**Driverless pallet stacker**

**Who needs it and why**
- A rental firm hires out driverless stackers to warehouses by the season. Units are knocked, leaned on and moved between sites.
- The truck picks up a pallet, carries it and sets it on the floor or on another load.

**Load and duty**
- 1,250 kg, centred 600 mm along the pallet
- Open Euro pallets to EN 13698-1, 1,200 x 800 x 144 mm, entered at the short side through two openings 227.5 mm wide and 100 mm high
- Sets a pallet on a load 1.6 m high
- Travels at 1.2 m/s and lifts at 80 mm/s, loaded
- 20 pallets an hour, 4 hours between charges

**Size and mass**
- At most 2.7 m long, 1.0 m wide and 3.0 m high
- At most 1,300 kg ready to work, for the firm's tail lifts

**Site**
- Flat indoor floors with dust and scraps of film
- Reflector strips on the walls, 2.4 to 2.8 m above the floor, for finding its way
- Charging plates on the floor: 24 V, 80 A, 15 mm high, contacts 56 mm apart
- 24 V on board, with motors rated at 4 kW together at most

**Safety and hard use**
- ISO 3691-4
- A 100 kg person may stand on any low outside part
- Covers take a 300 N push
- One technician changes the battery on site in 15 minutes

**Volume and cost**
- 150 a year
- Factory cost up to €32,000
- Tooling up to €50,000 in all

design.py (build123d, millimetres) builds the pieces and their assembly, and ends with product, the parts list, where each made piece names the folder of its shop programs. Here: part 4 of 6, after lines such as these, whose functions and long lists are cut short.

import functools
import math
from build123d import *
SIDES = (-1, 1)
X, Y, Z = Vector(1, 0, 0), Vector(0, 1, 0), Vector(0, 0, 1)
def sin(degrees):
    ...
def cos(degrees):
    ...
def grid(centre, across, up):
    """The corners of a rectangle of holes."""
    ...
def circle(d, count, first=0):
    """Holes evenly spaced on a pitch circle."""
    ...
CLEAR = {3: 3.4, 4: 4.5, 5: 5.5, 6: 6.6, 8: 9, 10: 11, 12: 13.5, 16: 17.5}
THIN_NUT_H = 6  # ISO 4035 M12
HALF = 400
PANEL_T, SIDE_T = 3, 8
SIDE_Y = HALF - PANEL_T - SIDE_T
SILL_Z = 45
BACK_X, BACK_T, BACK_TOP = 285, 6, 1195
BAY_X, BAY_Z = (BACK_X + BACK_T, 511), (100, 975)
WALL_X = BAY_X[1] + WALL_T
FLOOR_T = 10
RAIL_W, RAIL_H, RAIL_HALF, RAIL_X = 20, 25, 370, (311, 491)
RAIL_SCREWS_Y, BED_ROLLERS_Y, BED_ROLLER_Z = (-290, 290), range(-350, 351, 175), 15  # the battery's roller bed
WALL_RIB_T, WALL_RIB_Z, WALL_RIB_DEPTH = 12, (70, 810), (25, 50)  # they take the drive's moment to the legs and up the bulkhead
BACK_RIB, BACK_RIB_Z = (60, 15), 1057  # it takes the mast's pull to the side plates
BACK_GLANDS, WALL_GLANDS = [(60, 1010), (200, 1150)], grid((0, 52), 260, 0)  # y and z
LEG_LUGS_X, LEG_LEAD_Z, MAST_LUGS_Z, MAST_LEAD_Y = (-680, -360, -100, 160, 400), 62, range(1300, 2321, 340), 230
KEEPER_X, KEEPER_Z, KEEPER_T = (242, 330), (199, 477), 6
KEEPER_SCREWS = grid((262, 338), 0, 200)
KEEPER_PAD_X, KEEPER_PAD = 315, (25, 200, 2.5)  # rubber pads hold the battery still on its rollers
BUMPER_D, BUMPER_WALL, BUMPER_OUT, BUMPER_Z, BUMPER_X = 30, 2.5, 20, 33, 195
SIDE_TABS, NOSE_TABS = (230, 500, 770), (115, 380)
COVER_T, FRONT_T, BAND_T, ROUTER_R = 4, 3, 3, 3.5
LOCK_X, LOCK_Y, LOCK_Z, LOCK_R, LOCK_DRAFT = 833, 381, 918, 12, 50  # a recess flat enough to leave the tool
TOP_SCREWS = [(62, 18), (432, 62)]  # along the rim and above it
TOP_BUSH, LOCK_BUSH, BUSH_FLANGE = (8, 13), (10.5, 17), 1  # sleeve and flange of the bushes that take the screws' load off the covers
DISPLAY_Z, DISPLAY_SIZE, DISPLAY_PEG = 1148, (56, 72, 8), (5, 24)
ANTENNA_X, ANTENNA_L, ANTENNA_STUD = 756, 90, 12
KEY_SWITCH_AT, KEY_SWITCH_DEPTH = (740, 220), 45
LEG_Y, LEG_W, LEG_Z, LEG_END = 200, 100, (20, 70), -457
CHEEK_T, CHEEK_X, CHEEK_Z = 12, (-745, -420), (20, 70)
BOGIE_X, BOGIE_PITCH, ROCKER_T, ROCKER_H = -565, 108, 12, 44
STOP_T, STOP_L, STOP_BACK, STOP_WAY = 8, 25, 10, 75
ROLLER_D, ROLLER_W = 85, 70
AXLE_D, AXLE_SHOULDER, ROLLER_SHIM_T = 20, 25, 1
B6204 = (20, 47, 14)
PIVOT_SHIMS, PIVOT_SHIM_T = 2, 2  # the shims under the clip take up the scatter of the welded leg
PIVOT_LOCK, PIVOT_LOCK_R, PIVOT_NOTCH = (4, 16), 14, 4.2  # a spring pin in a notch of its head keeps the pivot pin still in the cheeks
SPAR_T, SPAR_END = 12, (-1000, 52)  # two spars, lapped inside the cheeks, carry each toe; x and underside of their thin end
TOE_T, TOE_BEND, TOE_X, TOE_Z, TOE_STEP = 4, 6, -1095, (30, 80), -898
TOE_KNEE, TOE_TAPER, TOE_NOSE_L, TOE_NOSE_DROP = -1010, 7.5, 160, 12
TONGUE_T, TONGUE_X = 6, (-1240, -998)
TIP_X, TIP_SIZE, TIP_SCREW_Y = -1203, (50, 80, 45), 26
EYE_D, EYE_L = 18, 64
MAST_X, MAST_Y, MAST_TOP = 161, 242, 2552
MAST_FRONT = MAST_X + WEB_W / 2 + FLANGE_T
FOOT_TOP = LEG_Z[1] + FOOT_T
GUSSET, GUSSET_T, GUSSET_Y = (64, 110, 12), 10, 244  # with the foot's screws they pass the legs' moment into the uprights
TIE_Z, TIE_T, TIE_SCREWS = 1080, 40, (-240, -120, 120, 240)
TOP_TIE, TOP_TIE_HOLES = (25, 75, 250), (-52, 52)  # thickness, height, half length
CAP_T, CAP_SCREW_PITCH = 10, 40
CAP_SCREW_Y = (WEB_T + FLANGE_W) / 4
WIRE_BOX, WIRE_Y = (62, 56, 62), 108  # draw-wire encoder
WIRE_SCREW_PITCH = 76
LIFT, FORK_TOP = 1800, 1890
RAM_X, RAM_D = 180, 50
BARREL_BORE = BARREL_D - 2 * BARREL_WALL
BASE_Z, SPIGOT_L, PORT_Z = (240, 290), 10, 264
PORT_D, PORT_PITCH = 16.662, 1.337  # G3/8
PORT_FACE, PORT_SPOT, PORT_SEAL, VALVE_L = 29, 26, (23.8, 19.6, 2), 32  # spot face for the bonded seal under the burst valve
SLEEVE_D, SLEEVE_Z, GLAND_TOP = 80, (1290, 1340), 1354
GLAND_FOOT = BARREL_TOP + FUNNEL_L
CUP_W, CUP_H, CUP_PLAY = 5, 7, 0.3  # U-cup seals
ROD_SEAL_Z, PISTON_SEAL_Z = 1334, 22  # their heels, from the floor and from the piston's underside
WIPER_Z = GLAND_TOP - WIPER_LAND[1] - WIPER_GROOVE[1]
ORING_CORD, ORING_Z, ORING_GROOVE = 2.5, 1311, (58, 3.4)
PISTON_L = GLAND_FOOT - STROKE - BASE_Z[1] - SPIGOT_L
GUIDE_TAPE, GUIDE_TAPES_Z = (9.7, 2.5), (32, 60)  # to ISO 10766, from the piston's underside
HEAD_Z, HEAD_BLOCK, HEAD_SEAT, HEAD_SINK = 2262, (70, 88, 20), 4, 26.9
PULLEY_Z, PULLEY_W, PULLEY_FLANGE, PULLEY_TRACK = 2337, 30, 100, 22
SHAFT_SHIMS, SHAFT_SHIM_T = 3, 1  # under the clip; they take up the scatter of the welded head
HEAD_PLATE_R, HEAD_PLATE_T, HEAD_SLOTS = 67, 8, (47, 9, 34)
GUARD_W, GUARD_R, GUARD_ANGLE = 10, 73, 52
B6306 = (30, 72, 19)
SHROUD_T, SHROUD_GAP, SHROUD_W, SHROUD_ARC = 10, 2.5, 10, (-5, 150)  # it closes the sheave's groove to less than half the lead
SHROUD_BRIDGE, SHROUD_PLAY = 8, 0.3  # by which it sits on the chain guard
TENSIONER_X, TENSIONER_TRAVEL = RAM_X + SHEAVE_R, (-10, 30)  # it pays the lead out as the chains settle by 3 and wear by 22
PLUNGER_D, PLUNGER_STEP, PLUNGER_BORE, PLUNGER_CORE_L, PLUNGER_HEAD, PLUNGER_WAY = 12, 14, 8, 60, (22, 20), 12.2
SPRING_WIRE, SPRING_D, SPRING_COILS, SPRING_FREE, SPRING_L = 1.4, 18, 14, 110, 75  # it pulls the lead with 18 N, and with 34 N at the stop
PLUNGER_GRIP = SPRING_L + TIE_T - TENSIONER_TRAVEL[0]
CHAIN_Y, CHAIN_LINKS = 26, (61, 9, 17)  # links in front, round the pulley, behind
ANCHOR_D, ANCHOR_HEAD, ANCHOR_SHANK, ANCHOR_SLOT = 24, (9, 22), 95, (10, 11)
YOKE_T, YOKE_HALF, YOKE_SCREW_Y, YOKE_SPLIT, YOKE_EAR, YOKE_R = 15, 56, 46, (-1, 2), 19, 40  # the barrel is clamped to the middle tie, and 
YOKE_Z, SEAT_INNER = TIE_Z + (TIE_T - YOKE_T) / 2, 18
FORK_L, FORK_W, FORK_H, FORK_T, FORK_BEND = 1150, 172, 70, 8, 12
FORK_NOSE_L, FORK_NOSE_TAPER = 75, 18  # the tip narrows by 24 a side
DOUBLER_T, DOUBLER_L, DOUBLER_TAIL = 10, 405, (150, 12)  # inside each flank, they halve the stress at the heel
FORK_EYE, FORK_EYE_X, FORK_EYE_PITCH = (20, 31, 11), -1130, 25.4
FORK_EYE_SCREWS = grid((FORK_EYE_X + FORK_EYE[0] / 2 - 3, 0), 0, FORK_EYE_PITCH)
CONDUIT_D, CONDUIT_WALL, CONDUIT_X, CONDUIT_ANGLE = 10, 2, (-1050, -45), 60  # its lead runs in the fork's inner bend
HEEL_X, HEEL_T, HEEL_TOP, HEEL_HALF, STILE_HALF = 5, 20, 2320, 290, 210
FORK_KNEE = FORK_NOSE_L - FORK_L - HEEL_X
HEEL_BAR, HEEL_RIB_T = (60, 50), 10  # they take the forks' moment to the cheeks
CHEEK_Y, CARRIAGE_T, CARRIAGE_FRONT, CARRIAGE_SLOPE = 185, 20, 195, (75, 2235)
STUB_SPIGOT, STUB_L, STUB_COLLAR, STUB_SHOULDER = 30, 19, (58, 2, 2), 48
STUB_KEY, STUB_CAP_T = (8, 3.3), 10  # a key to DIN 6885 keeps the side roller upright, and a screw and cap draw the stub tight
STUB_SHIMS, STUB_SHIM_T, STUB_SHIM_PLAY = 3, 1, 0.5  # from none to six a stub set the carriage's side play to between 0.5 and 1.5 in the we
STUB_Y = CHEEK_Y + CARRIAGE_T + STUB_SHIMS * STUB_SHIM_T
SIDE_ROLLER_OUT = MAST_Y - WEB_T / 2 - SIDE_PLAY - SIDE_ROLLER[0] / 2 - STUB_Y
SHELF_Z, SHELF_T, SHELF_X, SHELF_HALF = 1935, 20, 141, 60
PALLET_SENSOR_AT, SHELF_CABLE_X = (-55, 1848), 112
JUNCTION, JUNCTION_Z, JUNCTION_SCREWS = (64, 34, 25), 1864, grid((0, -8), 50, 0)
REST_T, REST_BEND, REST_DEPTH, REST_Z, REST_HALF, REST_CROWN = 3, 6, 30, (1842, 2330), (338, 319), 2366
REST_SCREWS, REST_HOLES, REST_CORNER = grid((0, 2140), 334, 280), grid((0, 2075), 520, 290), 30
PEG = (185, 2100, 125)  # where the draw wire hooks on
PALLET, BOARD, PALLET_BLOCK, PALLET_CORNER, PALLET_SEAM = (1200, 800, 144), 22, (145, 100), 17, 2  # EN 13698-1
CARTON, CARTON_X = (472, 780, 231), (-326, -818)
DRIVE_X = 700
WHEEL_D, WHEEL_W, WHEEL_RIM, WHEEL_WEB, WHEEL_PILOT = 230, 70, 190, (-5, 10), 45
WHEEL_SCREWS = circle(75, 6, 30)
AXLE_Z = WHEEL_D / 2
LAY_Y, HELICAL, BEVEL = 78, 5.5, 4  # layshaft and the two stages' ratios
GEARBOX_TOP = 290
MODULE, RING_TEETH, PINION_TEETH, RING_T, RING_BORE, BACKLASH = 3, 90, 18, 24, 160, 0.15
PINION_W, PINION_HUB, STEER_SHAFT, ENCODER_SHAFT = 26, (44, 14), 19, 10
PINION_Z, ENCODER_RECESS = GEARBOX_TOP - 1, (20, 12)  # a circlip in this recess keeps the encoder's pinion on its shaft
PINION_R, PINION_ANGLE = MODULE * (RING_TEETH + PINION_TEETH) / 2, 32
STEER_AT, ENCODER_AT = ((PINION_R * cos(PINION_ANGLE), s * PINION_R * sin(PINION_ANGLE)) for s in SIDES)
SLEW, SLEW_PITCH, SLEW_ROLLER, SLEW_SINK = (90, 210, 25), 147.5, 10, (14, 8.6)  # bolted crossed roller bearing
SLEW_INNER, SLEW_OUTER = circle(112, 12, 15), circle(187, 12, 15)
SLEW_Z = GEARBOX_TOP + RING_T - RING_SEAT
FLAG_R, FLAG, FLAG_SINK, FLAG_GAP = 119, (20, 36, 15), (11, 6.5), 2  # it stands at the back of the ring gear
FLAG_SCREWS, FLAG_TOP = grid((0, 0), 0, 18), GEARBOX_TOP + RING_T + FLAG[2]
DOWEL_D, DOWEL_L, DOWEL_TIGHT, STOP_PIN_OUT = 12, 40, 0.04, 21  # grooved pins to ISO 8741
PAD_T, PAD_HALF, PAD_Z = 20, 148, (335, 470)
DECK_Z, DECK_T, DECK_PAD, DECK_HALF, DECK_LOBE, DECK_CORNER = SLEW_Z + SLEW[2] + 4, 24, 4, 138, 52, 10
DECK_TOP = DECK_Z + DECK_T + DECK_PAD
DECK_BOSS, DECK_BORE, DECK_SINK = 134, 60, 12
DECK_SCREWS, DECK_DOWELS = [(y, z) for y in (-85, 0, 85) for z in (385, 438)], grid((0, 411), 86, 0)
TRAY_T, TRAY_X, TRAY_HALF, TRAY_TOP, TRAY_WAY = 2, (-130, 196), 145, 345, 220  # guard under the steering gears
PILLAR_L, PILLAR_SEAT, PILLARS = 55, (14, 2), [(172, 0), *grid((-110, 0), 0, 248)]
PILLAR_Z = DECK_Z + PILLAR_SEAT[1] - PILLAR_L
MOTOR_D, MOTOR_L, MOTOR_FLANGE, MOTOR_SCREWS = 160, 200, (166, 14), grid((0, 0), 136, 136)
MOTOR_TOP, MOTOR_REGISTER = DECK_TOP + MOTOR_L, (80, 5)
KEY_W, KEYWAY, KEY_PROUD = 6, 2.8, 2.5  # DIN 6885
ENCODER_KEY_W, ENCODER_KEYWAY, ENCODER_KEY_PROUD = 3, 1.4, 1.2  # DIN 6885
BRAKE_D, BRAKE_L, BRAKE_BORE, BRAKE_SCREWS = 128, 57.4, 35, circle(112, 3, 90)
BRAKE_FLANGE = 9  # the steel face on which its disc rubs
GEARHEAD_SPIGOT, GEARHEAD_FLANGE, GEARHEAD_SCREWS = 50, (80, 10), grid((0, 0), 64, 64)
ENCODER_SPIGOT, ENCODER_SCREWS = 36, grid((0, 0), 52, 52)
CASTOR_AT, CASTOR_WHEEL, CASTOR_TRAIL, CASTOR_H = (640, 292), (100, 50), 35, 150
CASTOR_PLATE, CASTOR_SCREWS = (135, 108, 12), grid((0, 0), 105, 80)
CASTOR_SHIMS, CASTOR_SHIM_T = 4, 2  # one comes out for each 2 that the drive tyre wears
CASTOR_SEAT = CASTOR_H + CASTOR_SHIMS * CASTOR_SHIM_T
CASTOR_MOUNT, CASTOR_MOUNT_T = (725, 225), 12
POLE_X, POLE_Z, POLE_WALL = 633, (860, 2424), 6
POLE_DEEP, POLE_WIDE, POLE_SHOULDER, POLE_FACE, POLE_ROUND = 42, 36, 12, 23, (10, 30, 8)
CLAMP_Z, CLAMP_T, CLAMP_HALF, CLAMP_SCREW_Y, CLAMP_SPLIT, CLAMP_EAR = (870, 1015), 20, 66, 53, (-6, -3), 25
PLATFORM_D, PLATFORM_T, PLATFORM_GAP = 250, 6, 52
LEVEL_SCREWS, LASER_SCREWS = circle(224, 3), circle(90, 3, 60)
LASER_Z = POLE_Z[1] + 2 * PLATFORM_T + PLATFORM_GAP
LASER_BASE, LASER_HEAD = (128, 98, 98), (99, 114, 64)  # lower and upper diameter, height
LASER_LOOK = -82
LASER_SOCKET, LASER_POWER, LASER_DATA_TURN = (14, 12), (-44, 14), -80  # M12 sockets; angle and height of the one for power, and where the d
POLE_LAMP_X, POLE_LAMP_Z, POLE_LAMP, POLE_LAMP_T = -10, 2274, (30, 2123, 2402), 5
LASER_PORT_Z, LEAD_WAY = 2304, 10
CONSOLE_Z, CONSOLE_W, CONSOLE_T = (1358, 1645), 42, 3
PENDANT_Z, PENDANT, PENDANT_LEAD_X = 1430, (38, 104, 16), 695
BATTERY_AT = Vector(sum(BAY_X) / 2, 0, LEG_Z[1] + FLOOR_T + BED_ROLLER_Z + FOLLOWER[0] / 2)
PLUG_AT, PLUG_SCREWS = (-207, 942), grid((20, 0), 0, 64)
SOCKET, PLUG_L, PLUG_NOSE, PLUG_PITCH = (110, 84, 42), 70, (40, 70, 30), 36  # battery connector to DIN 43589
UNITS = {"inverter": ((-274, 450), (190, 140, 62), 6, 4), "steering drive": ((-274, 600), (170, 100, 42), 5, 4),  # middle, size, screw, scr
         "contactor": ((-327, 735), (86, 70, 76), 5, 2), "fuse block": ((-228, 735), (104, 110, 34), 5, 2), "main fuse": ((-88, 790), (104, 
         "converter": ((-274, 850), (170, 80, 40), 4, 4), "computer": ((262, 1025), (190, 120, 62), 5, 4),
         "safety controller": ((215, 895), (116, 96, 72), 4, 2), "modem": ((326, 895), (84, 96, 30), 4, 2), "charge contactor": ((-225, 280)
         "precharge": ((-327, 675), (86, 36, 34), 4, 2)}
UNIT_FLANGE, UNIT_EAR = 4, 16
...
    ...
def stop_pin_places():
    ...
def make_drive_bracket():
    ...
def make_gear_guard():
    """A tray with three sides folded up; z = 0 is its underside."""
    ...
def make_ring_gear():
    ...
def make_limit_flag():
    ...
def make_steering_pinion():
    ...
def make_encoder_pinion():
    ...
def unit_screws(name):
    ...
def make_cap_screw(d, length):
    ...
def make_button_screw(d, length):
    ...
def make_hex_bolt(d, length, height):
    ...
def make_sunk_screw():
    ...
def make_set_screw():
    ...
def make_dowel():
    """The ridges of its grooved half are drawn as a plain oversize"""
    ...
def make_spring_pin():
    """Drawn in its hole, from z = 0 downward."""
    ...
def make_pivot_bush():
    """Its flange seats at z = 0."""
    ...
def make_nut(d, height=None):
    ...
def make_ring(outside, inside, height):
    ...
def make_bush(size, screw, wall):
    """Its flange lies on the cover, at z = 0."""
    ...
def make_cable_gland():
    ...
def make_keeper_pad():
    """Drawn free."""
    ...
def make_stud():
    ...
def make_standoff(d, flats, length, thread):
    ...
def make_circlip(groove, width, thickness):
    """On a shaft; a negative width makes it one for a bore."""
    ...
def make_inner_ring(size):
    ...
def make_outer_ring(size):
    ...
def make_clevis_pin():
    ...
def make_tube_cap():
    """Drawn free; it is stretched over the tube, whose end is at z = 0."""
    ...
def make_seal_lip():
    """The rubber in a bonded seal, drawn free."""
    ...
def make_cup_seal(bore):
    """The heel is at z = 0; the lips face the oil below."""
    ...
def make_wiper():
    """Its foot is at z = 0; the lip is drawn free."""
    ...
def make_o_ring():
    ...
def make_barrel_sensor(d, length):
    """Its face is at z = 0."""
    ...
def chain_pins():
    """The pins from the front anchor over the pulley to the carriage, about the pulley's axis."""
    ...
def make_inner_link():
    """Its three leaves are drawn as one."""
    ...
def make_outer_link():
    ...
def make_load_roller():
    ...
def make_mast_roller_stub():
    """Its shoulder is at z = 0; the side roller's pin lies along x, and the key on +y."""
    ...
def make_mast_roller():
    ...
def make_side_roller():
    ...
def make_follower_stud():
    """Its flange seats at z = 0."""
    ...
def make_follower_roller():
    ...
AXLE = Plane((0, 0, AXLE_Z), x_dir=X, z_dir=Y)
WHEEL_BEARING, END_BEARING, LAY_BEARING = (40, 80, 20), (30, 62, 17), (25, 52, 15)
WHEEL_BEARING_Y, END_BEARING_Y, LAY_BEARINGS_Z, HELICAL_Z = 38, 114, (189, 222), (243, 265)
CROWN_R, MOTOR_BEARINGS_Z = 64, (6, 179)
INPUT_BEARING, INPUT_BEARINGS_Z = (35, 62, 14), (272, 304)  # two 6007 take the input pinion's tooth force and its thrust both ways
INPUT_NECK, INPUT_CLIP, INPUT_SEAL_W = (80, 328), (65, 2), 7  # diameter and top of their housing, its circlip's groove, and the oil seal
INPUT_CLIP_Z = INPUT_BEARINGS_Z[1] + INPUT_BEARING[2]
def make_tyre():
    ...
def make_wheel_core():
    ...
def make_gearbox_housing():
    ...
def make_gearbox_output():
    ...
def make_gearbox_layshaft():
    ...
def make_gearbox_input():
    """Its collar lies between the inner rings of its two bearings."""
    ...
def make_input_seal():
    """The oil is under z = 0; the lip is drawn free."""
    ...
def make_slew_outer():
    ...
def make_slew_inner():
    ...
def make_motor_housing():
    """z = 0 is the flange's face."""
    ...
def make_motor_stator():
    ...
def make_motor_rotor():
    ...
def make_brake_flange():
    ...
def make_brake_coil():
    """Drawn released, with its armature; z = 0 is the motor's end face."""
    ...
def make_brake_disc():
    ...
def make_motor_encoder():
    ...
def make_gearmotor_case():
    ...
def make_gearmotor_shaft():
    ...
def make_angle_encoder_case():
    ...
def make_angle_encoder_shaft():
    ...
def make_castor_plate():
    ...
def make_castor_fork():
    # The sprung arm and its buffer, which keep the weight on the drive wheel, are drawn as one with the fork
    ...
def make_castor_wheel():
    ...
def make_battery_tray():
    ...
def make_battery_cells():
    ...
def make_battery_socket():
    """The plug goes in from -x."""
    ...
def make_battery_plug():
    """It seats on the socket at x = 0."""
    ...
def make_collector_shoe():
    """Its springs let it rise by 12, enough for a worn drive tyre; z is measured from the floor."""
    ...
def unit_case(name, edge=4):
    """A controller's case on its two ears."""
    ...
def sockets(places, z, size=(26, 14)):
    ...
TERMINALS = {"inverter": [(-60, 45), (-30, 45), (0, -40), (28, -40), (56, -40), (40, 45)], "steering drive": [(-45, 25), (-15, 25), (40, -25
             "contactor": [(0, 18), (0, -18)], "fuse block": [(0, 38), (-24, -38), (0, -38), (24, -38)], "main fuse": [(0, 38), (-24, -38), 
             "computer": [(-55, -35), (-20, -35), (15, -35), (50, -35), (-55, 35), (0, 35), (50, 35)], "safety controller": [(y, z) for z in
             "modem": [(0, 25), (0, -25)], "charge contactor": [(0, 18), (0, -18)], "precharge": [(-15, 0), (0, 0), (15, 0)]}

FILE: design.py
def make_converter():
    with BuildPart() as unit:
        sockets(TERMINALS["converter"], unit_case("converter"), (20, 14))
    return unit.part


def make_computer():
    with BuildPart() as unit:
        depth = unit_case("computer")
        sockets(TERMINALS["computer"], depth)
        for y in range(-18, 19, 9):
            block(both(70), (y - 2, y + 2), (depth - 8, depth), Mode.SUBTRACT)  # cooling ribs
    return unit.part


def make_safety_controller():
    with BuildPart() as unit:
        sockets(TERMINALS["safety controller"], unit_case("safety controller", 2), (22, 12))
    return unit.part


def make_modem():
    with BuildPart() as unit:
        sockets(TERMINALS["modem"], unit_case("modem"), (16, 14))
    return unit.part


def make_horn():
    with BuildPart() as horn:
        block(both(11), (-60, 12), (0, 3))
        turned([(0, 3), (44, 3), (48, 22), (88, 26), (88, 36), (60, 42), (0, 44)], at=Plane((0, -62, 0)))
        through(CLEAR[8], [(0, 0)], 3)
    return horn.part


def make_scanner_housing():
    """Hung upside down: x = 0 is its back, z from the floor."""
    depth, width = SCANNER
    with BuildPart() as scanner:
        with BuildSketch(Plane.XY.offset(SCANNER_Z)):
            add(outline([(0, -width / 2, 4), (depth, -width / 2, 44), (depth, width / 2, 44), (0, width / 2, 4)]))
        extrude(amount=STAND_TOP - SCANNER_Z)
        holes(5, [(0, y, z) for y, z in SCANNER_SCREWS], X, 10)
    return scanner.part


def make_scanner_hood():
    with BuildPart() as hood:
        turned([(0, 70), (74, 70, 6), (94, SCANNER_Z), (0, SCANNER_Z)], at=Plane((SCANNER[0] / 2 + 2, 0, 0)))
    return hood.part


def make_laser_base():
    (low, high, height), (socket, out), (angle, z) = LASER_BASE, LASER_SOCKET, LASER_POWER
    with BuildPart() as base:
        turned([(0, 0), (low, 0), (low, 22), (high + 4, height - 20, 80), (high, height), (30.1, height), (30.1, height - 30), (0, height - 30)])
        rod(socket, (0, 0, z), (cos(angle), sin(angle), 0), low / 2 + out)  # power socket
        rod(socket, (0, 0, 0), -Z, out)  # data socket
        holes(6, [(x, y, 0) for x, y in LASER_SCREWS], Z, 14)
    return base.part


def make_laser_head():
    low, high, height = LASER_HEAD
    with BuildPart() as head:
        turned([(0, -29.9), (30, -29.9), (30, 1.5), (low, 1.5), (high, height, 5), (0, height + 3)])
        holes(40, [(low / 2 - 8, 0, height / 2 + 4)], X, 30)
    return head.part


def make_laser_lens():
    with BuildPart() as lens:
        turned([(0, 0), (40, 0), (40, 6), (24, 10, 20), (0, 11)])
    return lens.part


def make_wire_encoder():
    """It hangs under z = 0; x = 0 is the line of its screws."""
    length, width, height = WIRE_BOX
    with BuildPart() as encoder:
        block((12 - length, 12), both(width / 2), (-height, 0))
        fillet(edges().filter_by(Axis.Y).group_by(Axis.Z)[0], 16)
        block(both(12), both(WIRE_SCREW_PITCH / 2 + 9), (-4, 0))
        through(CLEAR[6], grid((0, 0), 0, WIRE_SCREW_PITCH), 4, -4)
    return encoder.part


def make_fork_eye():
    """It hangs under z = 0 and looks along -x."""
    length, width, height = FORK_EYE
    with BuildPart() as sensor:
        block(both(length / 2), both(width / 2), (-height, 0))
        block((-length / 2, 0.5 - length / 2), both(10), (2 - height, -2), Mode.SUBTRACT)  # window
        through(3.2, moved(FORK_EYE_SCREWS, (-FORK_EYE_X, 0)), height, -height)
    return sensor.part


def make_junction_box():
    width, height, depth = JUNCTION
    with BuildPart() as box:
        with BuildSketch():
            RectangleRounded(width, height, 3)
        extrude(amount=depth)
        through(CLEAR[4], JUNCTION_SCREWS, depth)
    return box.part


def make_key_switch():
    """The bezel seats on the cover at z = 0."""
    with BuildPart() as switch:
        turned([(0, -KEY_SWITCH_DEPTH), (21, -KEY_SWITCH_DEPTH), (21, -14), (22, -14), (22, 0), (30, 0), (30, 9, 2), (16, 9), (16, 3), (0, 3)])
    return switch.part


def make_key():
    """With the lock's barrel."""
    with BuildPart() as key:
        rod(16, (0, 0, 3), Z, 7)
        extrude(Plane.XZ * outline(mirrored([(4, 10), (10, 16, 4), (10, 30, 6)])), 1.5, both=True)
    return key.part


def make_button_body(collar):
    """The collar seats on the panel at z = 0."""
    with BuildPart() as body:
        turned([(0, -42), (19, -42), (19, -14), (22, -14), (22, 0), (collar, 0), (collar, 3), (29, 5), (29, 11), (18, 11), (18, 4), (0, 4)])
    return body.part


def make_mushroom():
    with BuildPart() as head:
        turned([(0, 4), (18, 4), (18, 15), (36, 15, 1.5), (36, 31, 8), (0, 31)])
    return head.part


def make_button_cap():
    with BuildPart() as cap:
        turned([(0, 4), (18, 4), (18, 11), (25, 11), (25, 15, 2), (0, 15)])
    return cap.part


def make_bonding_nut():
    with BuildPart() as nut:
        turned([(4, 0), (18, 0), (18, -1), (7, -1), (7, -5), (4, -5)])
    return nut.part


def make_panel_nut():
    with BuildPart() as nut:
        turned(sleeve(29, 22, 0, 6))
        through(3, circle(29, 8), 6)
    return nut.part


def make_beeper():
    with BuildPart() as beeper:
        turned([(0, -10), (22, -10), (22, 0), (34, 0), (34, 26, 1), (8, 26), (8, 20), (0, 20)])
    return beeper.part


def make_pendant():
    width, length, depth = PENDANT
    with BuildPart() as pendant:
        with BuildSketch():
            RectangleRounded(width, length, 10)
        extrude(amount=depth)
        fillet(edges().group_by(Axis.Z)[-1], 3)
        for x, y in (*grid((0, 14), 17, 20), *grid((0, -28), 17, 20), (8, 41)):
            rod(12, (x, y, depth), Z, 2)  # keys
    return pendant.part


def make_display():
    width, height, depth = DISPLAY_SIZE
    with BuildPart() as display:
        with BuildSketch():
            RectangleRounded(width, height, 4)
        extrude(amount=depth)
        block(both(width / 2 - 4), both(height / 2 - 5), (depth - 1, depth), Mode.SUBTRACT)
        rod(22, (0, 0, 0), -Z, 18)
        rod(DISPLAY_PEG[0], (0, DISPLAY_PEG[1], 0), -Z, COVER_T)
    return display.part


def make_antenna():
    with BuildPart() as antenna:
        turned([(0, -14), (ANTENNA_STUD, -14), (ANTENNA_STUD, 0), (28, 0), (26, 6), (10, 32), (6, ANTENNA_L, 2), (0, ANTENNA_L)])
    return antenna.part


def make_burst_valve():
    with BuildPart() as valve:
        rod(PORT_D, (0, 0, 0), -Z, 12)
        rod(25, (0, 0, 0), Z, 3)
        hexagon(22, 3, 22)
        rod(18, (0, 0, 22), Z, VALVE_L - 22)
        through(6, [(0, 0)], VALVE_L + 12, -12)
    return valve.part


def make_pallet():
    (length, width, height), (long, narrow) = PALLET, PALLET_BLOCK
    rows = [(-width / 2, narrow - width / 2), both(long / 2), (width / 2 - narrow, width / 2)]
    with BuildPart() as pallet:
        for xs in ((-long, 0), (-(length + long) / 2, (long - length) / 2), (-length, long - length)):
            block(xs, both(width / 2), (height - 2 * BOARD, height - BOARD))
            for ys in rows:
                block(xs, ys, (BOARD, height - 2 * BOARD))
        for ys in rows:
            block((-length, 0), ys, (0, BOARD))
        for y, board in ((0, long), *[(s * (width - long) / 4, narrow) for s in SIDES], *[(s * (width - long) / 2, long) for s in SIDES]):
            block((-length, 0), (y - board / 2, y + board / 2), (height - BOARD, height))
        chamfer(edges().filter_by(Axis.Z).group_by(SortBy.LENGTH)[-1], PALLET_CORNER)
        plan = outline(both_sides([(x, width / 2 - y) for x, y in ((0, PALLET_CORNER), (-PALLET_CORNER, 0), (PALLET_CORNER - length, 0), (-length, PALLET_CORNER))]))
        rim = plan - Face(plan.outer_wire().offset_2d(-PALLET_SEAM))
        extrude([Pos(0, 0, z) * rim.face() for z in (BOARD, height - 2 * BOARD, height - BOARD)], PALLET_SEAM / 2, both=True, mode=Mode.SUBTRACT)  # seams between boards and blocks
    return pallet.part


def make_carton():
    with BuildPart() as carton:
        Box(*CARTON, align=(Align.CENTER, Align.CENTER, Align.MIN))
        chamfer(edges(), 2)
    return carton.part


# Places

def at(x=0, y=0, z=0):
    return Location((x, y, z))


def lengthwise(inner, thickness, side, x=0, z=0):
    """An upright plate along the vehicle, whose inner face is at that distance from the middle."""
    return facing((x, side * (inner + thickness / 2) + thickness / 2, z), -Y, X)


def crosswise(x, y=0, z=0):
    return facing((x, y, z), X, Y)


def slanted(knee, half, taper, thickness, side):
    """A nose plate, whose inner face begins at that of a channel's flank."""
    along, out = Vector(-cos(taper), -side * sin(taper)), Vector(-sin(taper), side * cos(taper))
    return facing(Vector(knee, side * half) + out * (thickness / 2), along.cross(Z), along)


def on_wall(place, out=0):
    return crosswise(WALL_X + out, *place)


def on_drive(place, z, turn=0):
    return Location((DRIVE_X + place[0], place[1], z), (0, 0, turn))


def pole_lamp(side, out=0):
    return facing((POLE_X + POLE_LAMP_X, side * (POLE_WIDE + out), POLE_LAMP_Z), Y * side, Z)


def on_console(z, out=0):
    return crosswise(POLE_X + POLE_DEEP + CONSOLE_T + out, 0, z)


if __name__ == "__main__":
    DRIVE, LEGS = at(DRIVE_X), [s * LEG_Y for s in SIDES]
    CHEEK_IN, ROCKER_IN = LEG_W / 2, ROLLER_W / 2 + ROLLER_SHIM_T
    BOGIES = [Vector(BOGIE_X, y, ROLLER_D / 2) for y in LEGS]
    ROCKERS = [facing(b + Y * (s * ROCKER_IN), Y * s, X * -s) for b in BOGIES for s in SIDES]
    PIVOTS, PIVOT_GRIP = [facing(b - Y * (CHEEK_IN + CHEEK_T), Y, X) for b in BOGIES], 2 * (CHEEK_IN + CHEEK_T)
    ROLLERS = [b + X * (s * BOGIE_PITCH / 2) for b in BOGIES for s in SIDES]
    ROLLER_BEARINGS = [facing(r + Y * (s * ROLLER_W / 2), Y * -s) for r in ROLLERS for s in SIDES]
    CASTORS = [Vector(CASTOR_AT[0], s * CASTOR_AT[1]) for s in SIDES]
    CASTOR_AXLES = [c + Vector(-CASTOR_TRAIL, 0, CASTOR_WHEEL[0] / 2) for c in CASTORS]
    UPRIGHTS = [Location((MAST_X, s * MAST_Y, 0), (0, 0, 90 - 90 * s)) for s in SIDES]
    STUBS = [facing((x, s * STUB_Y, z), Y * s, X * s) for s in SIDES for x, z in guide_places()]
    STUB_CAPS = [place * facing((0, 0, CHEEK_Y - STUB_Y), -Z) for place in STUBS]
    PULLEYS = [facing((RAM_X, s * CHAIN_Y, PULLEY_Z), Y * s) for s in SIDES]
    HEAD = facing((RAM_X, 0, PULLEY_Z), Y)
    GUARD_WAY = Vector(cos(GUARD_ANGLE), 0, sin(GUARD_ANGLE))
    GUARD = facing((RAM_X, 0, PULLEY_Z), -Y, GUARD_WAY)
    TENSIONER = Vector(TENSIONER_X, 0, TIE_Z - SPRING_L)
    HEAD_OUT = HEAD_BLOCK[1] / 2 + HEAD_PLATE_T
    PINS = [Vector(RAM_X + x, 0, PULLEY_Z + z) for x, z in chain_pins()]
    LINKS = [[facing((a + b) / 2 + Y * (s * CHAIN_Y), -Y, b - a) for s in SIDES] for a, b in zip(PINS, PINS[1:])]
    ANCHORS = [(pin + Y * (s * CHAIN_Y), s, low, thick) for pin, low, thick in ((PINS[0], TIE_Z, TIE_T), (PINS[-1], SHELF_Z, SHELF_T)) for s in SIDES]
    SCALLOPS = [scallop_plane(*screw, s) for s in SIDES for screw in TOP_SCREWS]
    PINION_TURNS = [s * PINION_ANGLE + 180 / PINION_TEETH for s in SIDES]
    PINIONS = [on_drive(place, PINION_Z, turn) for place, turn in zip((STEER_AT, ENCODER_AT), PINION_TURNS)]
    LASER_HEAD_AT = Location((POLE_X, 0, LASER_Z + LASER_BASE[2]), (0, 0, LASER_LOOK))
    PLATFORMS_Z = (POLE_Z[1], LASER_Z - PLATFORM_T)
    PALLET_Z = FORK_TOP + 2 * BOARD - PALLET[2]
    TONGUE_TOP = TOE_Z[0] + TONGUE_T
    WIRE_AT = Vector(MAST_FRONT + TOP_TIE[0] / 2, WIRE_Y, MAST_TOP + CAP_T - TOP_TIE[1])
    TABS = [*[at(x, s * (SIDE_Y + SIDE_T)) * Rot(0, 0, 90 * s) for s in SIDES for x in SIDE_TABS],
            *[facing(p, Z, n) for p, n in (round_skirt(s * along) for s in SIDES for along in NOSE_TABS)]]
    GLANDS = [facing((POLE_X - POLE_DEEP, 0, LASER_PORT_Z), -X), at(SHELF_CABLE_X, 0, SHELF_Z + SHELF_T), on_roof(PENDANT_LEAD_X).location,
              *[crosswise(BAY_X[0], *place) for place in BACK_GLANDS], *[on_wall(place) for place in WALL_GLANDS], facing(TENSIONER - Z * PLUNGER_HEAD[1], -Z)]
    LEG_FACES = [(x, LEG_Y - LEG_W / 2 - CHEEK_T * (x < LEG_END)) for x in LEG_LUGS_X]
    LUGS = [*[facing((x, s * y, LEG_LEAD_Z), X * -s, Y * -s) for s in SIDES for x, y in LEG_FACES], *[at(MAST_FRONT, MAST_LEAD_Y, z) for z in MAST_LUGS_Z]]
    SIDE_ROLLERS = [place * facing((0, 0, SIDE_ROLLER_OUT), X) for place in STUBS]
    RAILS = [Location((x, 0, LEG_Z[1] + FLOOR_T), (0, 0, turn)) for x, turn in zip(RAIL_X, (0, 180))]
    BED_ROLLERS = [place * crosswise(RAIL_W / 2, y, BED_ROLLER_Z) for place in RAILS for y in BED_ROLLERS_Y]
    CONDUIT_OUT = FORK_BEND - CONDUIT_D / 2
    CONDUIT_Y, CONDUIT_Z = LEG_Y - FORK_W / 2 + FORK_T + FORK_BEND - CONDUIT_OUT * cos(CONDUIT_ANGLE), FORK_TOP - FORK_T - FORK_BEND + CONDUIT_OUT * sin(CONDUIT_ANGLE)
    SOCKET_AT, KEY_SWITCH = facing((BAY_X[1], *PLUG_AT), -X, Y), on_roof(*KEY_SWITCH_AT)
    unit_screw_places = lambda d: [on_wall(p, UNIT_SEATS[name] + UNIT_FLANGE) for name in UNITS if UNITS[name][2] == d for p in unit_screws(name)]
    on_plate = lambda name: on_wall(UNITS[name][0], UNIT_SEATS[name])

    side_plate, rail, keeper, tab, castor_mount = make_side_plate(), make_battery_rail(), make_battery_keeper(), make_bumper_tab(), make_castor_mount()
    lock_lug, cover_post, side_panel, wing, lens, lamp_board = make_lock_lug(), make_cover_post(), make_side_panel(), make_wing(), make_lens(), make_lamp_board()
    leg, leg_cheek, leg_block, toe, tongue, leg_tip = make_leg(), make_leg_cheek(), make_leg_block(), make_toe(), make_tongue(), make_leg_tip()
    rocker, roller_axle, bogie_pin, load_roller = make_rocker(), make_roller_axle(), make_bogie_pin(), make_load_roller()
    upright, gusset, barrel_seat, cap_lug, mast_cap = make_mast_upright(), make_foot_gusset(), make_barrel_seat(), make_cap_lug(), make_mast_cap()
    head_plate, pulley, outer_spacer, anchor = make_head_plate(), make_pulley(), make_outer_spacer(), make_chain_anchor()
    inner_link, outer_link = make_inner_link(), make_outer_link()
    fork, fork_nose, doubler, conduit, fork_eye = make_fork(), make_fork_nose(), make_fork_doubler(), make_fork_conduit(), make_fork_eye()
    carriage_cheek, heel_rib, stub, mast_roller, side_roller = make_carriage_cheek(), make_heel_rib(), make_mast_roller_stub(), make_mast_roller(), make_side_roller()
    toe_spar, pivot_bush, spring_pin, stub_shim, stub_cap = make_toe_spar(), make_pivot_bush(), make_spring_pin(), make_stub_shim(), make_stub_cap()
    bulkhead_rib, castor_shim, bogie_stop, toe_nose = make_bulkhead_rib(), make_castor_shim(), make_bogie_stop(), make_toe_nose()
    follower_stud, follower_roller, keeper_pad, shoe = make_follower_stud(), make_follower_roller(), make_keeper_pad(), make_collector_shoe()
    pole_saddle, pole_clamp, lamp_frame, carton = make_pole_saddle(), make_pole_clamp(), make_pole_lamp_frame(), make_carton()
    castor_plate, castor_fork, castor_wheel = make_castor_plate(), make_castor_fork(), make_castor_wheel()
    cap, button, nut, ring = (functools.cache(f) for f in (make_cap_screw, make_button_screw, make_nut, make_ring))
    inner_ring, outer_ring, circlip, sensor = (functools.cache(f) for f in (make_inner_ring, make_outer_ring, make_circlip, make_barrel_sensor))
    stud, standoff, set_screw, clevis_pin, tube_cap = make_stud(), make_standoff(3, 5.5, STANDOFF_L, 6), make_set_screw(), make_clevis_pin(), make_tube_cap()
    panel_nut, bonding_nut, dowel, cap_bolt = make_panel_nut(), make_bonding_nut(), make_dowel(), make_hex_bolt(8, 45, 5.3)
    levelling_screw, cable_gland, cable_lug, pillar = make_hex_bolt(8, 75, 5.3), make_cable_gland(), make_cable_lug(), make_standoff(6, 10, PILLAR_L, 10)
    top_bush, lock_bush = make_bush(TOP_BUSH, 6, COVER_T), make_bush(LOCK_BUSH, 8, FRONT_T)
    bearing = lambda size: ring(size[1], size[0], size[2])

    assembly = Compound(children=[
        at(z=LEG_Z[1]) * make_bay_floor(),  # Bay floor-1
        *[lengthwise(SIDE_Y, SIDE_T, s) * side_plate for s in SIDES],  # Side plate
        crosswise(BACK_X) * make_back_wall(),  # Back wall-1
        at(BAY_X[0], 0, BACK_RIB_Z) * make_back_rib(),  # Back rib-1
        crosswise(BAY_X[1]) * make_bulkhead(),  # Bulkhead-1
        crosswise(WALL_X) * make_drive_pad(),  # Drive pad-1
        *[lengthwise(PAD_HALF, WALL_RIB_T, s, WALL_X) * bulkhead_rib for s in SIDES],  # Bulkhead rib
        *[crosswise(WALL_X, y, z) * dowel for y, z in DECK_DOWELS],  # Pad dowel
        *[place * rail for place in RAILS],  # Battery rail
        *[facing((x, y, LEG_Z[1]), -Z) * cap(8, 20) for x, y in rail_screws()],  # Rail screw
        *[place * follower_stud for place in BED_ROLLERS],  # Battery roller stud
        *[place * follower_roller for place in BED_ROLLERS],  # Battery roller
        at() * make_skirt(),  # Skirt-1
        *[facing(point, normal) * button(6, 8) for point, normal in skirt_screws()],  # Skirt screw
        at(z=SILL_Z) * make_nose_floor(),  # Nose floor-1
        at(z=BUMPER_Z) * make_bumper(),  # Bumper-1
        *[at(z=BUMPER_Z + BUMPER_D / 2) * place * tab for place in TABS],  # Bumper tab
        *[facing((BUMPER_X, s * (HALF + BUMPER_OUT), BUMPER_Z), -X) * tube_cap for s in SIDES],  # Bumper cap
        *[facing((0, 0, CASTOR_SEAT + CASTOR_MOUNT_T * (1 - s) / 2), Z * s, X) * castor_mount for s in SIDES],  # Castor mount
        *[facing((LOCK_X, s * LOCK_Y, LOCK_Z), Z * s, X) * lock_lug for s in SIDES],  # Lock lug
        *[place.offset(-COVER_T).location * Rot(90, 0, 0) * cover_post for place in SCALLOPS],  # Cover post
        *[at(POLE_X, 0, z) * pole_saddle for z in CLAMP_Z],  # Pole saddle
        *[at(0, y, LEG_Z[0]) * leg for y in LEGS],  # Leg
        *[at(0, y) * lengthwise(CHEEK_IN, CHEEK_T, s) * leg_cheek for y in LEGS for s in SIDES],  # Leg cheek
        *[at(0, y) * lengthwise(CHEEK_IN - SPAR_T, SPAR_T, s) * toe_spar for y in LEGS for s in SIDES],  # Toe spar
        *[at(0, y) * leg_block for y in LEGS],  # Leg block
        *[Location((b.X, b.Y, LEG_Z[1] - STOP_T), (0, 0, 90 - 90 * s)) * bogie_stop for b in BOGIES for s in SIDES],  # Bogie stop
        *[at(0, y, TOE_Z[1]) * toe for y in LEGS],  # Toe
        *[at(0, y, TOE_Z[1]) * slanted(TOE_KNEE, CHEEK_IN + CHEEK_T - TOE_T, TOE_TAPER, TOE_T, s) * toe_nose for y in LEGS for s in SIDES],  # Toe nose
        *[at(0, y, TOE_Z[0]) * tongue for y in LEGS],  # Tongue
        *[place * cable_lug for place in LUGS],  # Cable lug
        *[at(TIP_X, y, TONGUE_TOP) * leg_tip for y in LEGS],  # Leg tip
        *[facing((TIP_X, y + s * TIP_SCREW_Y, TOE_Z[0]), -Z) * button(6, 20) for y in LEGS for s in SIDES],  # Tip screw
        *[facing((TIP_X - TIP_SIZE[0] / 2 + 2, y, TONGUE_TOP + TIP_SIZE[2] / 2), X) * sensor(EYE_D, EYE_L) for y in LEGS],  # Tip sensor
        *[crosswise(TIP_X + TIP_SIZE[0] / 2, y, TONGUE_TOP + TIP_SIZE[2] / 2) * nut(EYE_D) for y in LEGS],  # Tip sensor nut
        *[place * rocker for place in ROCKERS],  # Rocker
        *[place * at(z=ROCKER_T) * pivot_bush for place in ROCKERS],  # Pivot bush
        *[place * bogie_pin for place in PIVOTS],  # Bogie pin
        *[place * at(PIVOT_LOCK_R, 0, CHEEK_T) * spring_pin for place in PIVOTS],  # Bogie spring pin
        *[place * at(z=PIVOT_GRIP + k * PIVOT_SHIM_T) * ring(28, AXLE_D + 0.1, PIVOT_SHIM_T) for place in PIVOTS for k in range(PIVOT_SHIMS)],  # Bogie shim
        *[place * at(z=PIVOT_GRIP + PIVOT_SHIMS * PIVOT_SHIM_T) * circlip(19, 2.6, 1.2) for place in PIVOTS],  # Bogie clip
        *[facing(r, Y) * roller_axle for r in ROLLERS],  # Roller axle
        *[at(*r) * at(0, s * (ROCKER_IN + ROCKER_T / 2), AXLE_D / 2 + 10) * set_screw for r in ROLLERS for s in SIDES],  # Axle set screw
        *[facing(r, Y) * load_roller for r in ROLLERS],  # Load roller
        *[place * inner_ring(B6204) for place in ROLLER_BEARINGS],  # Roller bearing inner
        *[place * outer_ring(B6204) for place in ROLLER_BEARINGS],  # Roller bearing outer
        *[place * at(z=-ROLLER_SHIM_T) * ring(28, AXLE_D + 0.1, ROLLER_SHIM_T) for place in ROLLER_BEARINGS],  # Roller shim
        *[at(*c) * castor_plate for c in CASTORS],  # Castor plate
        *[at(*c) * castor_fork for c in CASTORS],  # Castor fork
        *[facing(c, Y) * castor_wheel for c in CASTOR_AXLES],  # Castor wheel
        *[at(c.X, c.Y, CASTOR_H + k * CASTOR_SHIM_T) * castor_shim for c in CASTORS for k in range(CASTOR_SHIMS)],  # Castor shim
        *[facing((c.X + x, c.Y + y, CASTOR_H - 10), -Z) * cap(10, 30) for c in CASTORS for x, y in CASTOR_SCREWS],  # Castor screw
        DRIVE * make_drive_bracket(),  # Drive bracket-1
        *[facing((WALL_X, y, z), -X) * cap(12, 40) for y, z in DECK_SCREWS],  # Bracket screw
        DRIVE * make_gearbox_housing(),  # Gearbox housing-1
        DRIVE * make_gearbox_output(),  # Gearbox crown wheel shaft-1
        DRIVE * make_gearbox_layshaft(),  # Gearbox layshaft-1
        DRIVE * make_gearbox_input(),  # Gearbox input pinion-1
        DRIVE * AXLE.offset(WHEEL_BEARING_Y).location * bearing(WHEEL_BEARING),  # Gearbox wheel bearing-1
        DRIVE * AXLE.offset(END_BEARING_Y).location * bearing(END_BEARING),  # Gearbox end bearing-1
        *[on_drive((0, LAY_Y), z) * bearing(LAY_BEARING) for z in LAY_BEARINGS_Z],  # Gearbox layshaft bearing
        *[at(DRIVE_X, 0, z) * bearing(INPUT_BEARING) for z in INPUT_BEARINGS_Z],  # Gearbox input bearing
        at(DRIVE_X, 0, INPUT_CLIP_Z) * circlip(INPUT_CLIP[0], -5, INPUT_CLIP[1]),  # Gearbox input clip-1
        at(DRIVE_X, 0, INPUT_NECK[1] - INPUT_SEAL_W) * make_input_seal(),  # Gearbox input seal-1
        DRIVE * make_wheel_core(),  # Wheel core-1
        DRIVE * make_tyre(),  # Tyre-1
        *[facing((DRIVE_X + x, WHEEL_WEB[0], AXLE_Z + z), -Y) * cap(10, 30) for x, z in WHEEL_SCREWS],  # Wheel screw
        at(DRIVE_X, 0, GEARBOX_TOP) * make_ring_gear(),  # Ring gear-1
        on_drive((-FLAG_R, 0), FLAG_TOP - FLAG[2]) * make_limit_flag(),  # Limit flag-1
        *[on_drive(p, FLAG_TOP - FLAG_SINK[1]) * cap(6, 20) for p in moved(FLAG_SCREWS, (-FLAG_R, 0))],  # Flag screw

        *[on_drive(p, DECK_Z - STOP_PIN_OUT + DOWEL_L) * Rot(180, 0, 0) * dowel for p in stop_pin_places()],  # Steering stop pin
        at(DRIVE_X, 0, SLEW_Z) * make_slew_outer(),  # Steering bearing outer-1
        at(DRIVE_X, 0, SLEW_Z) * make_slew_inner(),  # Steering bearing inner-1
        *[on_drive(p, SLEW_Z + SLEW[2] - SLEW_SINK[1]) * cap(8, 50) for p in SLEW_OUTER],  # Ring screw
        *[on_drive(p, DECK_TOP - DECK_SINK) * cap(8, 35) for p in SLEW_INNER],  # Deck screw
        at(DRIVE_X, 0, DECK_TOP) * make_motor_housing(),  # Traction motor housing-1
        at(DRIVE_X, 0, DECK_TOP) * make_motor_stator(),  # Traction stator-1
        at(DRIVE_X, 0, DECK_TOP) * make_motor_rotor(),  # Traction rotor-1
        *[at(DRIVE_X, 0, DECK_TOP + z) * bearing(LAY_BEARING) for z in MOTOR_BEARINGS_Z],  # Traction motor bearing
        *[on_drive(p, DECK_TOP + MOTOR_FLANGE[1]) * cap(8, 25) for p in MOTOR_SCREWS],  # Motor screw
        at(DRIVE_X, 0, MOTOR_TOP) * make_brake_flange(),  # Brake friction plate-1
        at(DRIVE_X, 0, MOTOR_TOP) * make_brake_coil(),  # Brake coil-1
        at(DRIVE_X, 0, MOTOR_TOP + BRAKE_FLANGE) * make_brake_disc(),  # Brake disc-1
        *[on_drive(p, MOTOR_TOP + BRAKE_L) * cap(6, 70) for p in BRAKE_SCREWS],  # Brake screw
        at(DRIVE_X, 0, MOTOR_TOP + BRAKE_L) * make_motor_encoder(),  # Traction encoder-1
        *[on_drive(p, MOTOR_TOP + BRAKE_L + 2) * cap(4, 10) for p in grid((0, 0), 76, 0)],  # Traction encoder screw
        on_drive(STEER_AT, DECK_TOP) * make_gearmotor_case(),  # Steering gearmotor-1
        on_drive(STEER_AT, DECK_TOP, PINION_TURNS[0]) * make_gearmotor_shaft(),  # Steering gearmotor shaft-1
        *[on_drive(p, DECK_TOP + GEARHEAD_FLANGE[1]) * cap(6, 20) for p in moved(GEARHEAD_SCREWS, STEER_AT)],  # Gearmotor screw
        PINIONS[0] * make_steering_pinion(),  # Steering pinion-1
        on_drive(ENCODER_AT, DECK_TOP) * make_angle_encoder_case(),  # Steering encoder-1
        on_drive(ENCODER_AT, DECK_TOP, PINION_TURNS[1]) * make_angle_encoder_shaft(),  # Steering encoder shaft-1
        *[on_drive(p, DECK_TOP + 5) * cap(4, 12) for p in moved(ENCODER_SCREWS, ENCODER_AT)],  # Steering encoder screw
        PINIONS[1] * make_encoder_pinion(),  # Encoder pinion-1
        *[place * facing((tip + 10, 0, PINION_W + PINION_HUB[1] / 2), X) * set_screw for place, tip in zip(PINIONS, (STEER_SHAFT / 2 + KEY_PROUD, ENCODER_SHAFT / 2 + ENCODER_KEY_PROUD))],  # Pinion set screw
        PINIONS[1] * at(z=ENCODER_RECESS[1] - 1) * circlip(9.6, 1.8, 1),  # Encoder pinion clip-1
        *[on_drive(p, FLAG_TOP + FLAG_GAP) * sensor(12, 70) for p in limit_places()],  # Steering limit sensor
        *[on_drive(p, DECK_Z + DECK_T) * nut(12, THIN_NUT_H) for p in limit_places()],  # Limit sensor nut
        *[on_drive(p, PILLAR_Z + PILLAR_L) * Rot(180, 0, 0) * pillar for p in PILLARS],  # Guard pillar
        at(DRIVE_X, 0, PILLAR_Z - TRAY_T) * make_gear_guard(),  # Gear guard-1
        *[on_drive(p, PILLAR_Z - TRAY_T) * Rot(180, 0, 0) * button(6, 12) for p in PILLARS],  # Guard screw
        at(z=LEG_Z[1]) * make_mast_foot(),  # Mast foot-1
        at(RAM_X, 0, LEG_Z[1]) * make_bottom_tie(),  # Bottom tie-1
        *[place * at(z=FOOT_TOP) * upright for place in UPRIGHTS],  # Mast upright
        *[facing((MAST_FRONT, s * GUSSET_Y, FOOT_TOP), -Y, X) * gusset for s in SIDES],  # Foot gusset
        at(z=TIE_Z) * make_middle_tie(),  # Middle tie-1
        *[facing((RAM_X, 0, YOKE_Z + YOKE_T / 2), Z * s, X) * barrel_seat for s in SIDES],  # Barrel seat
        at(MAST_FRONT, 0, WIRE_AT.Z) * make_top_tie(),  # Top tie-1
        *[place * at(z=MAST_TOP - CAP_T) * cap_lug for place in UPRIGHTS],  # Cap lug
        *[place * at(z=MAST_TOP) * mast_cap for place in UPRIGHTS],  # Mast cap
        *[place * facing((x, y, MAST_TOP - CAP_T), -Z) * cap_bolt for place in UPRIGHTS for x, y in grid((0, CAP_SCREW_Y), CAP_SCREW_PITCH, 0)],  # Cap screw
        *[at(x, y, FOOT_TOP) * cap(16, 40) for x, y in foot_screws()],  # Foot screw
        *[crosswise(BAY_X[0], y, z) * cap(12, 30) for y, z in tie_screws()],  # Tie screw
        at(*WIRE_AT) * make_wire_encoder(),  # Height encoder-1
        *[facing(WIRE_AT + Vector(0, s * WIRE_SCREW_PITCH / 2, -4), -Z) * cap(6, 16) for s in SIDES],  # Height encoder screw
        at(RAM_X, 0, FOOT_TOP) * make_cylinder_socket(),  # Cylinder socket-1
        at(RAM_X, 0, FOOT_TOP) * make_pedestal(),  # Pedestal-1
        Location((RAM_X, 0, BASE_Z[0]), (0, 0, 90)) * make_cylinder_base(),  # Cylinder base-1
        facing((RAM_X, PORT_FACE, PORT_Z), Y) * ring(*PORT_SEAL),  # Port seal ring-1
        facing((RAM_X, PORT_FACE, PORT_Z), Y) * make_seal_lip(),  # Port seal lip-1
        facing((RAM_X, PORT_FACE + PORT_SEAL[2], PORT_Z), Y) * make_burst_valve(),  # Burst valve-1
        at(RAM_X, 0, BASE_Z[1]) * make_barrel(),  # Barrel-1
        at(RAM_X, 0, YOKE_Z + YOKE_T / 2) * make_barrel_clamp(),  # Barrel clamp-1
        *[facing((RAM_X + YOKE_SPLIT[0] - YOKE_EAR, y, YOKE_Z + YOKE_T / 2), -X) * cap(6, 35) for y in both(YOKE_SCREW_Y)],  # Barrel clamp screw
        at(RAM_X, 0, SLEEVE_Z[0]) * make_gland_sleeve(),  # Gland sleeve-1
        at(RAM_X, 0, SLEEVE_Z[1]) * make_gland(),  # Gland-1
        at(RAM_X, 0, ROD_SEAL_Z) * make_cup_seal(RAM_D),  # Rod seal-1
        at(RAM_X, 0, WIPER_Z) * make_wiper(),  # Wiper-1
        at(RAM_X, 0, ORING_Z) * make_o_ring(),  # Gland O-ring-1
        at(RAM_X, 0, GLAND_FOOT) * make_ram(),  # Ram-1
        at(RAM_X, 0, GLAND_FOOT) * make_piston(),  # Piston-1
        at(RAM_X, 0, GLAND_FOOT - PISTON_L + PISTON_SEAL_Z) * make_cup_seal(BARREL_BORE - 2 * CUP_W),  # Piston seal-1
        *[at(RAM_X, 0, GLAND_FOOT - PISTON_L + z + 0.1) * ring(BARREL_BORE - 0.06, BARREL_BORE - 2 * GUIDE_TAPE[1], GUIDE_TAPE[0] - 0.2) for z in GUIDE_TAPES_Z],  # Guide tape
        at(RAM_X, 0, HEAD_Z) * make_head_block(),  # Head block-1
        at(RAM_X, 0, HEAD_Z + HEAD_BLOCK[2]) * make_sunk_screw(),  # Head screw-1
        *[lengthwise(HEAD_BLOCK[1] / 2, HEAD_PLATE_T, s, RAM_X, PULLEY_Z) * head_plate for s in SIDES],  # Head plate
        GUARD * at(GUARD_R) * make_chain_guard(),  # Chain guard-1
        GUARD * at(z=-SHROUD_T / 2) * make_sheave_shroud(),  # Sheave shroud-1
        GUARD * crosswise(GUARD_R + GUARD_W / 2 + SHROUD_BRIDGE) * button(5, 16),  # Shroud screw-1
        HEAD * at(z=-HEAD_OUT) * make_pulley_shaft(),  # Pulley shaft-1
        *[HEAD * at(z=HEAD_OUT + k * SHAFT_SHIM_T) * ring(42, B6306[0] + 0.1, SHAFT_SHIM_T) for k in range(SHAFT_SHIMS)],  # Pulley shaft shim
        HEAD * at(z=HEAD_OUT + SHAFT_SHIMS * SHAFT_SHIM_T) * circlip(28.6, 3.5, 1.5),  # Pulley shaft clip-1
        HEAD * make_middle_spacer(),  # Middle spacer-1
        HEAD * make_cable_sheave(),  # Cable sheave-1
        *[place * at(z=B6306[2] / 2) * outer_spacer for place in PULLEYS],  # Outer spacer
        *[place * pulley for place in PULLEYS],  # Pulley
        *[place * at(z=-B6306[2] / 2) * inner_ring(B6306) for place in PULLEYS],  # Pulley bearing inner
        *[place * at(z=-B6306[2] / 2) * outer_ring(B6306) for place in PULLEYS],  # Pulley bearing outer
        *[place * at(z=B6306[2] / 2) * circlip(75, -6, 2.5) for place in PULLEYS],  # Pulley clip
        *[place * inner_link for pair in LINKS[::2] for place in pair],  # Inner link
        *[place * outer_link for pair in LINKS[1::2] for place in pair],  # Outer link
        *[at(*p) * anchor for p, *_ in ANCHORS],  # Chain anchor
        *[facing(p + Y * (s * ANCHOR_D / 2), Y * -s) * clevis_pin for p, s, *_ in ANCHORS],  # Anchor pin
        *[facing(p - Y * (s * ANCHOR_D / 2), Y * -s) * circlip(7.6, 1.5, 0.8) for p, s, *_ in ANCHORS],  # Anchor clip
        *[facing((p.X, p.Y, low), -Z, X) * nut(12) for p, _, low, _ in ANCHORS],  # Anchor nut
        *[at(p.X, p.Y, low + thick) * nut(12, THIN_NUT_H) for p, _, low, thick in ANCHORS],  # Anchor lock nut
        at(*TENSIONER) * make_tensioner_plunger(),  # Tensioner plunger-1
        at(*TENSIONER) * make_tensioner_spring(),  # Tensioner spring-1
        at(*TENSIONER) * at(z=PLUNGER_GRIP) * circlip(11.5, 1.8, 1),  # Tensioner clip-1
        crosswise(HEEL_X) * make_heel_plate(),  # Heel plate-1
        *[at(HEEL_X, y, FORK_TOP) * fork for y in LEGS],  # Fork
        *[at(HEEL_X, y, FORK_TOP) * slanted(FORK_KNEE, FORK_W / 2 - FORK_T, FORK_NOSE_TAPER, FORK_T, s) * fork_nose for y in LEGS for s in SIDES],  # Fork nose
        *[at(0, y) * lengthwise(FORK_W / 2 - FORK_T - DOUBLER_T, DOUBLER_T, s, HEEL_X, FORK_TOP) * doubler for y in LEGS for s in SIDES],  # Fork doubler
        *[crosswise(CONDUIT_X[0], s * CONDUIT_Y, CONDUIT_Z) * conduit for s in SIDES],  # Fork conduit
        *[at(FORK_EYE_X, y, FORK_TOP - FORK_T) * fork_eye for y in LEGS],  # Fork sensor
        *[facing((a, y + b, FORK_TOP - FORK_T - FORK_EYE[2]), -Z) * cap(3, 16) for y in LEGS for a, b in FORK_EYE_SCREWS],  # Fork sensor screw
        at(HEEL_X + HEEL_T, 0, FOOT_TOP + LIFT) * make_heel_bar(),  # Heel bar-1
        *[at(0, y) * lengthwise((FORK_W - FORK_T - HEEL_RIB_T) / 2, HEEL_RIB_T, s, HEEL_X + HEEL_T, FOOT_TOP + LIFT) * heel_rib for y in LEGS for s in SIDES],  # Heel rib
        *[lengthwise(CHEEK_Y, CARRIAGE_T, s) * carriage_cheek for s in SIDES],  # Carriage cheek
        at(z=SHELF_Z) * make_anchor_shelf(),  # Anchor shelf-1
        *[place * stub for place in STUBS],  # Mast roller inner
        *[place * at(z=STUB_COLLAR[1]) * mast_roller for place in STUBS],  # Mast roller
        *[place * side_roller for place in SIDE_ROLLERS],  # Side roller
        *[place * at(z=-(k + 1) * STUB_SHIM_T) * stub_shim for k in range(STUB_SHIMS) for place in STUBS],  # Stub shim
        *[place * stub_cap for place in STUB_CAPS],  # Stub cap
        *[place * at(z=STUB_CAP_T) * cap(12, 30) for place in STUB_CAPS],  # Stub screw
        crosswise(HEEL_X - REST_T) * make_backrest(),  # Backrest-1
        *[facing((HEEL_X - REST_T, y, z), -X) * button(8, 16) for y, z in REST_SCREWS],  # Backrest screw
        crosswise(HEEL_X + 1, *PALLET_SENSOR_AT) * sensor(EYE_D, EYE_L),  # Pallet sensor-1
        crosswise(HEEL_X + HEEL_T, *PALLET_SENSOR_AT) * nut(EYE_D),  # Pallet sensor nut-1
        crosswise(HEEL_X + HEEL_T, 0, JUNCTION_Z) * make_junction_box(),  # Junction box-1
        *[crosswise(HEEL_X + HEEL_T + JUNCTION[2], y, JUNCTION_Z + z) * cap(4, 35) for y, z in JUNCTION_SCREWS],  # Junction screw
        facing((PEG[0], PEG[2], PEG[1]), -Y) * cap(6, 75),  # Wire peg-1
        facing((PEG[0], CHEEK_Y, PEG[1]), -Y) * nut(6),  # Wire peg nut-1
        at(z=PALLET_Z) * make_pallet(),  # Pallet-1
        *[at(x, 0, PALLET_Z + PALLET[2] + k * CARTON[2]) * carton for k in range(2) for x in CARTON_X],  # Carton
        at(*BATTERY_AT) * make_battery_tray(),  # Battery tray-1
        at(*BATTERY_AT) * make_battery_cells(),  # Battery cells-1
        *[lengthwise(SIDE_Y + SIDE_T, KEEPER_T, s) * keeper for s in SIDES],  # Battery keeper
        *[facing((KEEPER_PAD_X, s * (SIDE_Y + SIDE_T), sum(KEEPER_Z) / 2), Y * -s, X) * keeper_pad for s in SIDES],  # Keeper pad
        *[facing((x, s * (SIDE_Y + SIDE_T + KEEPER_T), z), Y * s) * button(8, 16) for s in SIDES for x, z in KEEPER_SCREWS],  # Keeper screw
        SOCKET_AT * make_battery_socket(),  # Battery socket-1
        SOCKET_AT * at(-SOCKET[0] / 2) * make_battery_plug(),  # Battery plug-1
        *[facing((BAY_X[1] - SOCKET[2], y, z), -X) * cap(6, 50) for y, z in moved(PLUG_SCREWS, PLUG_AT)],  # Plug screw
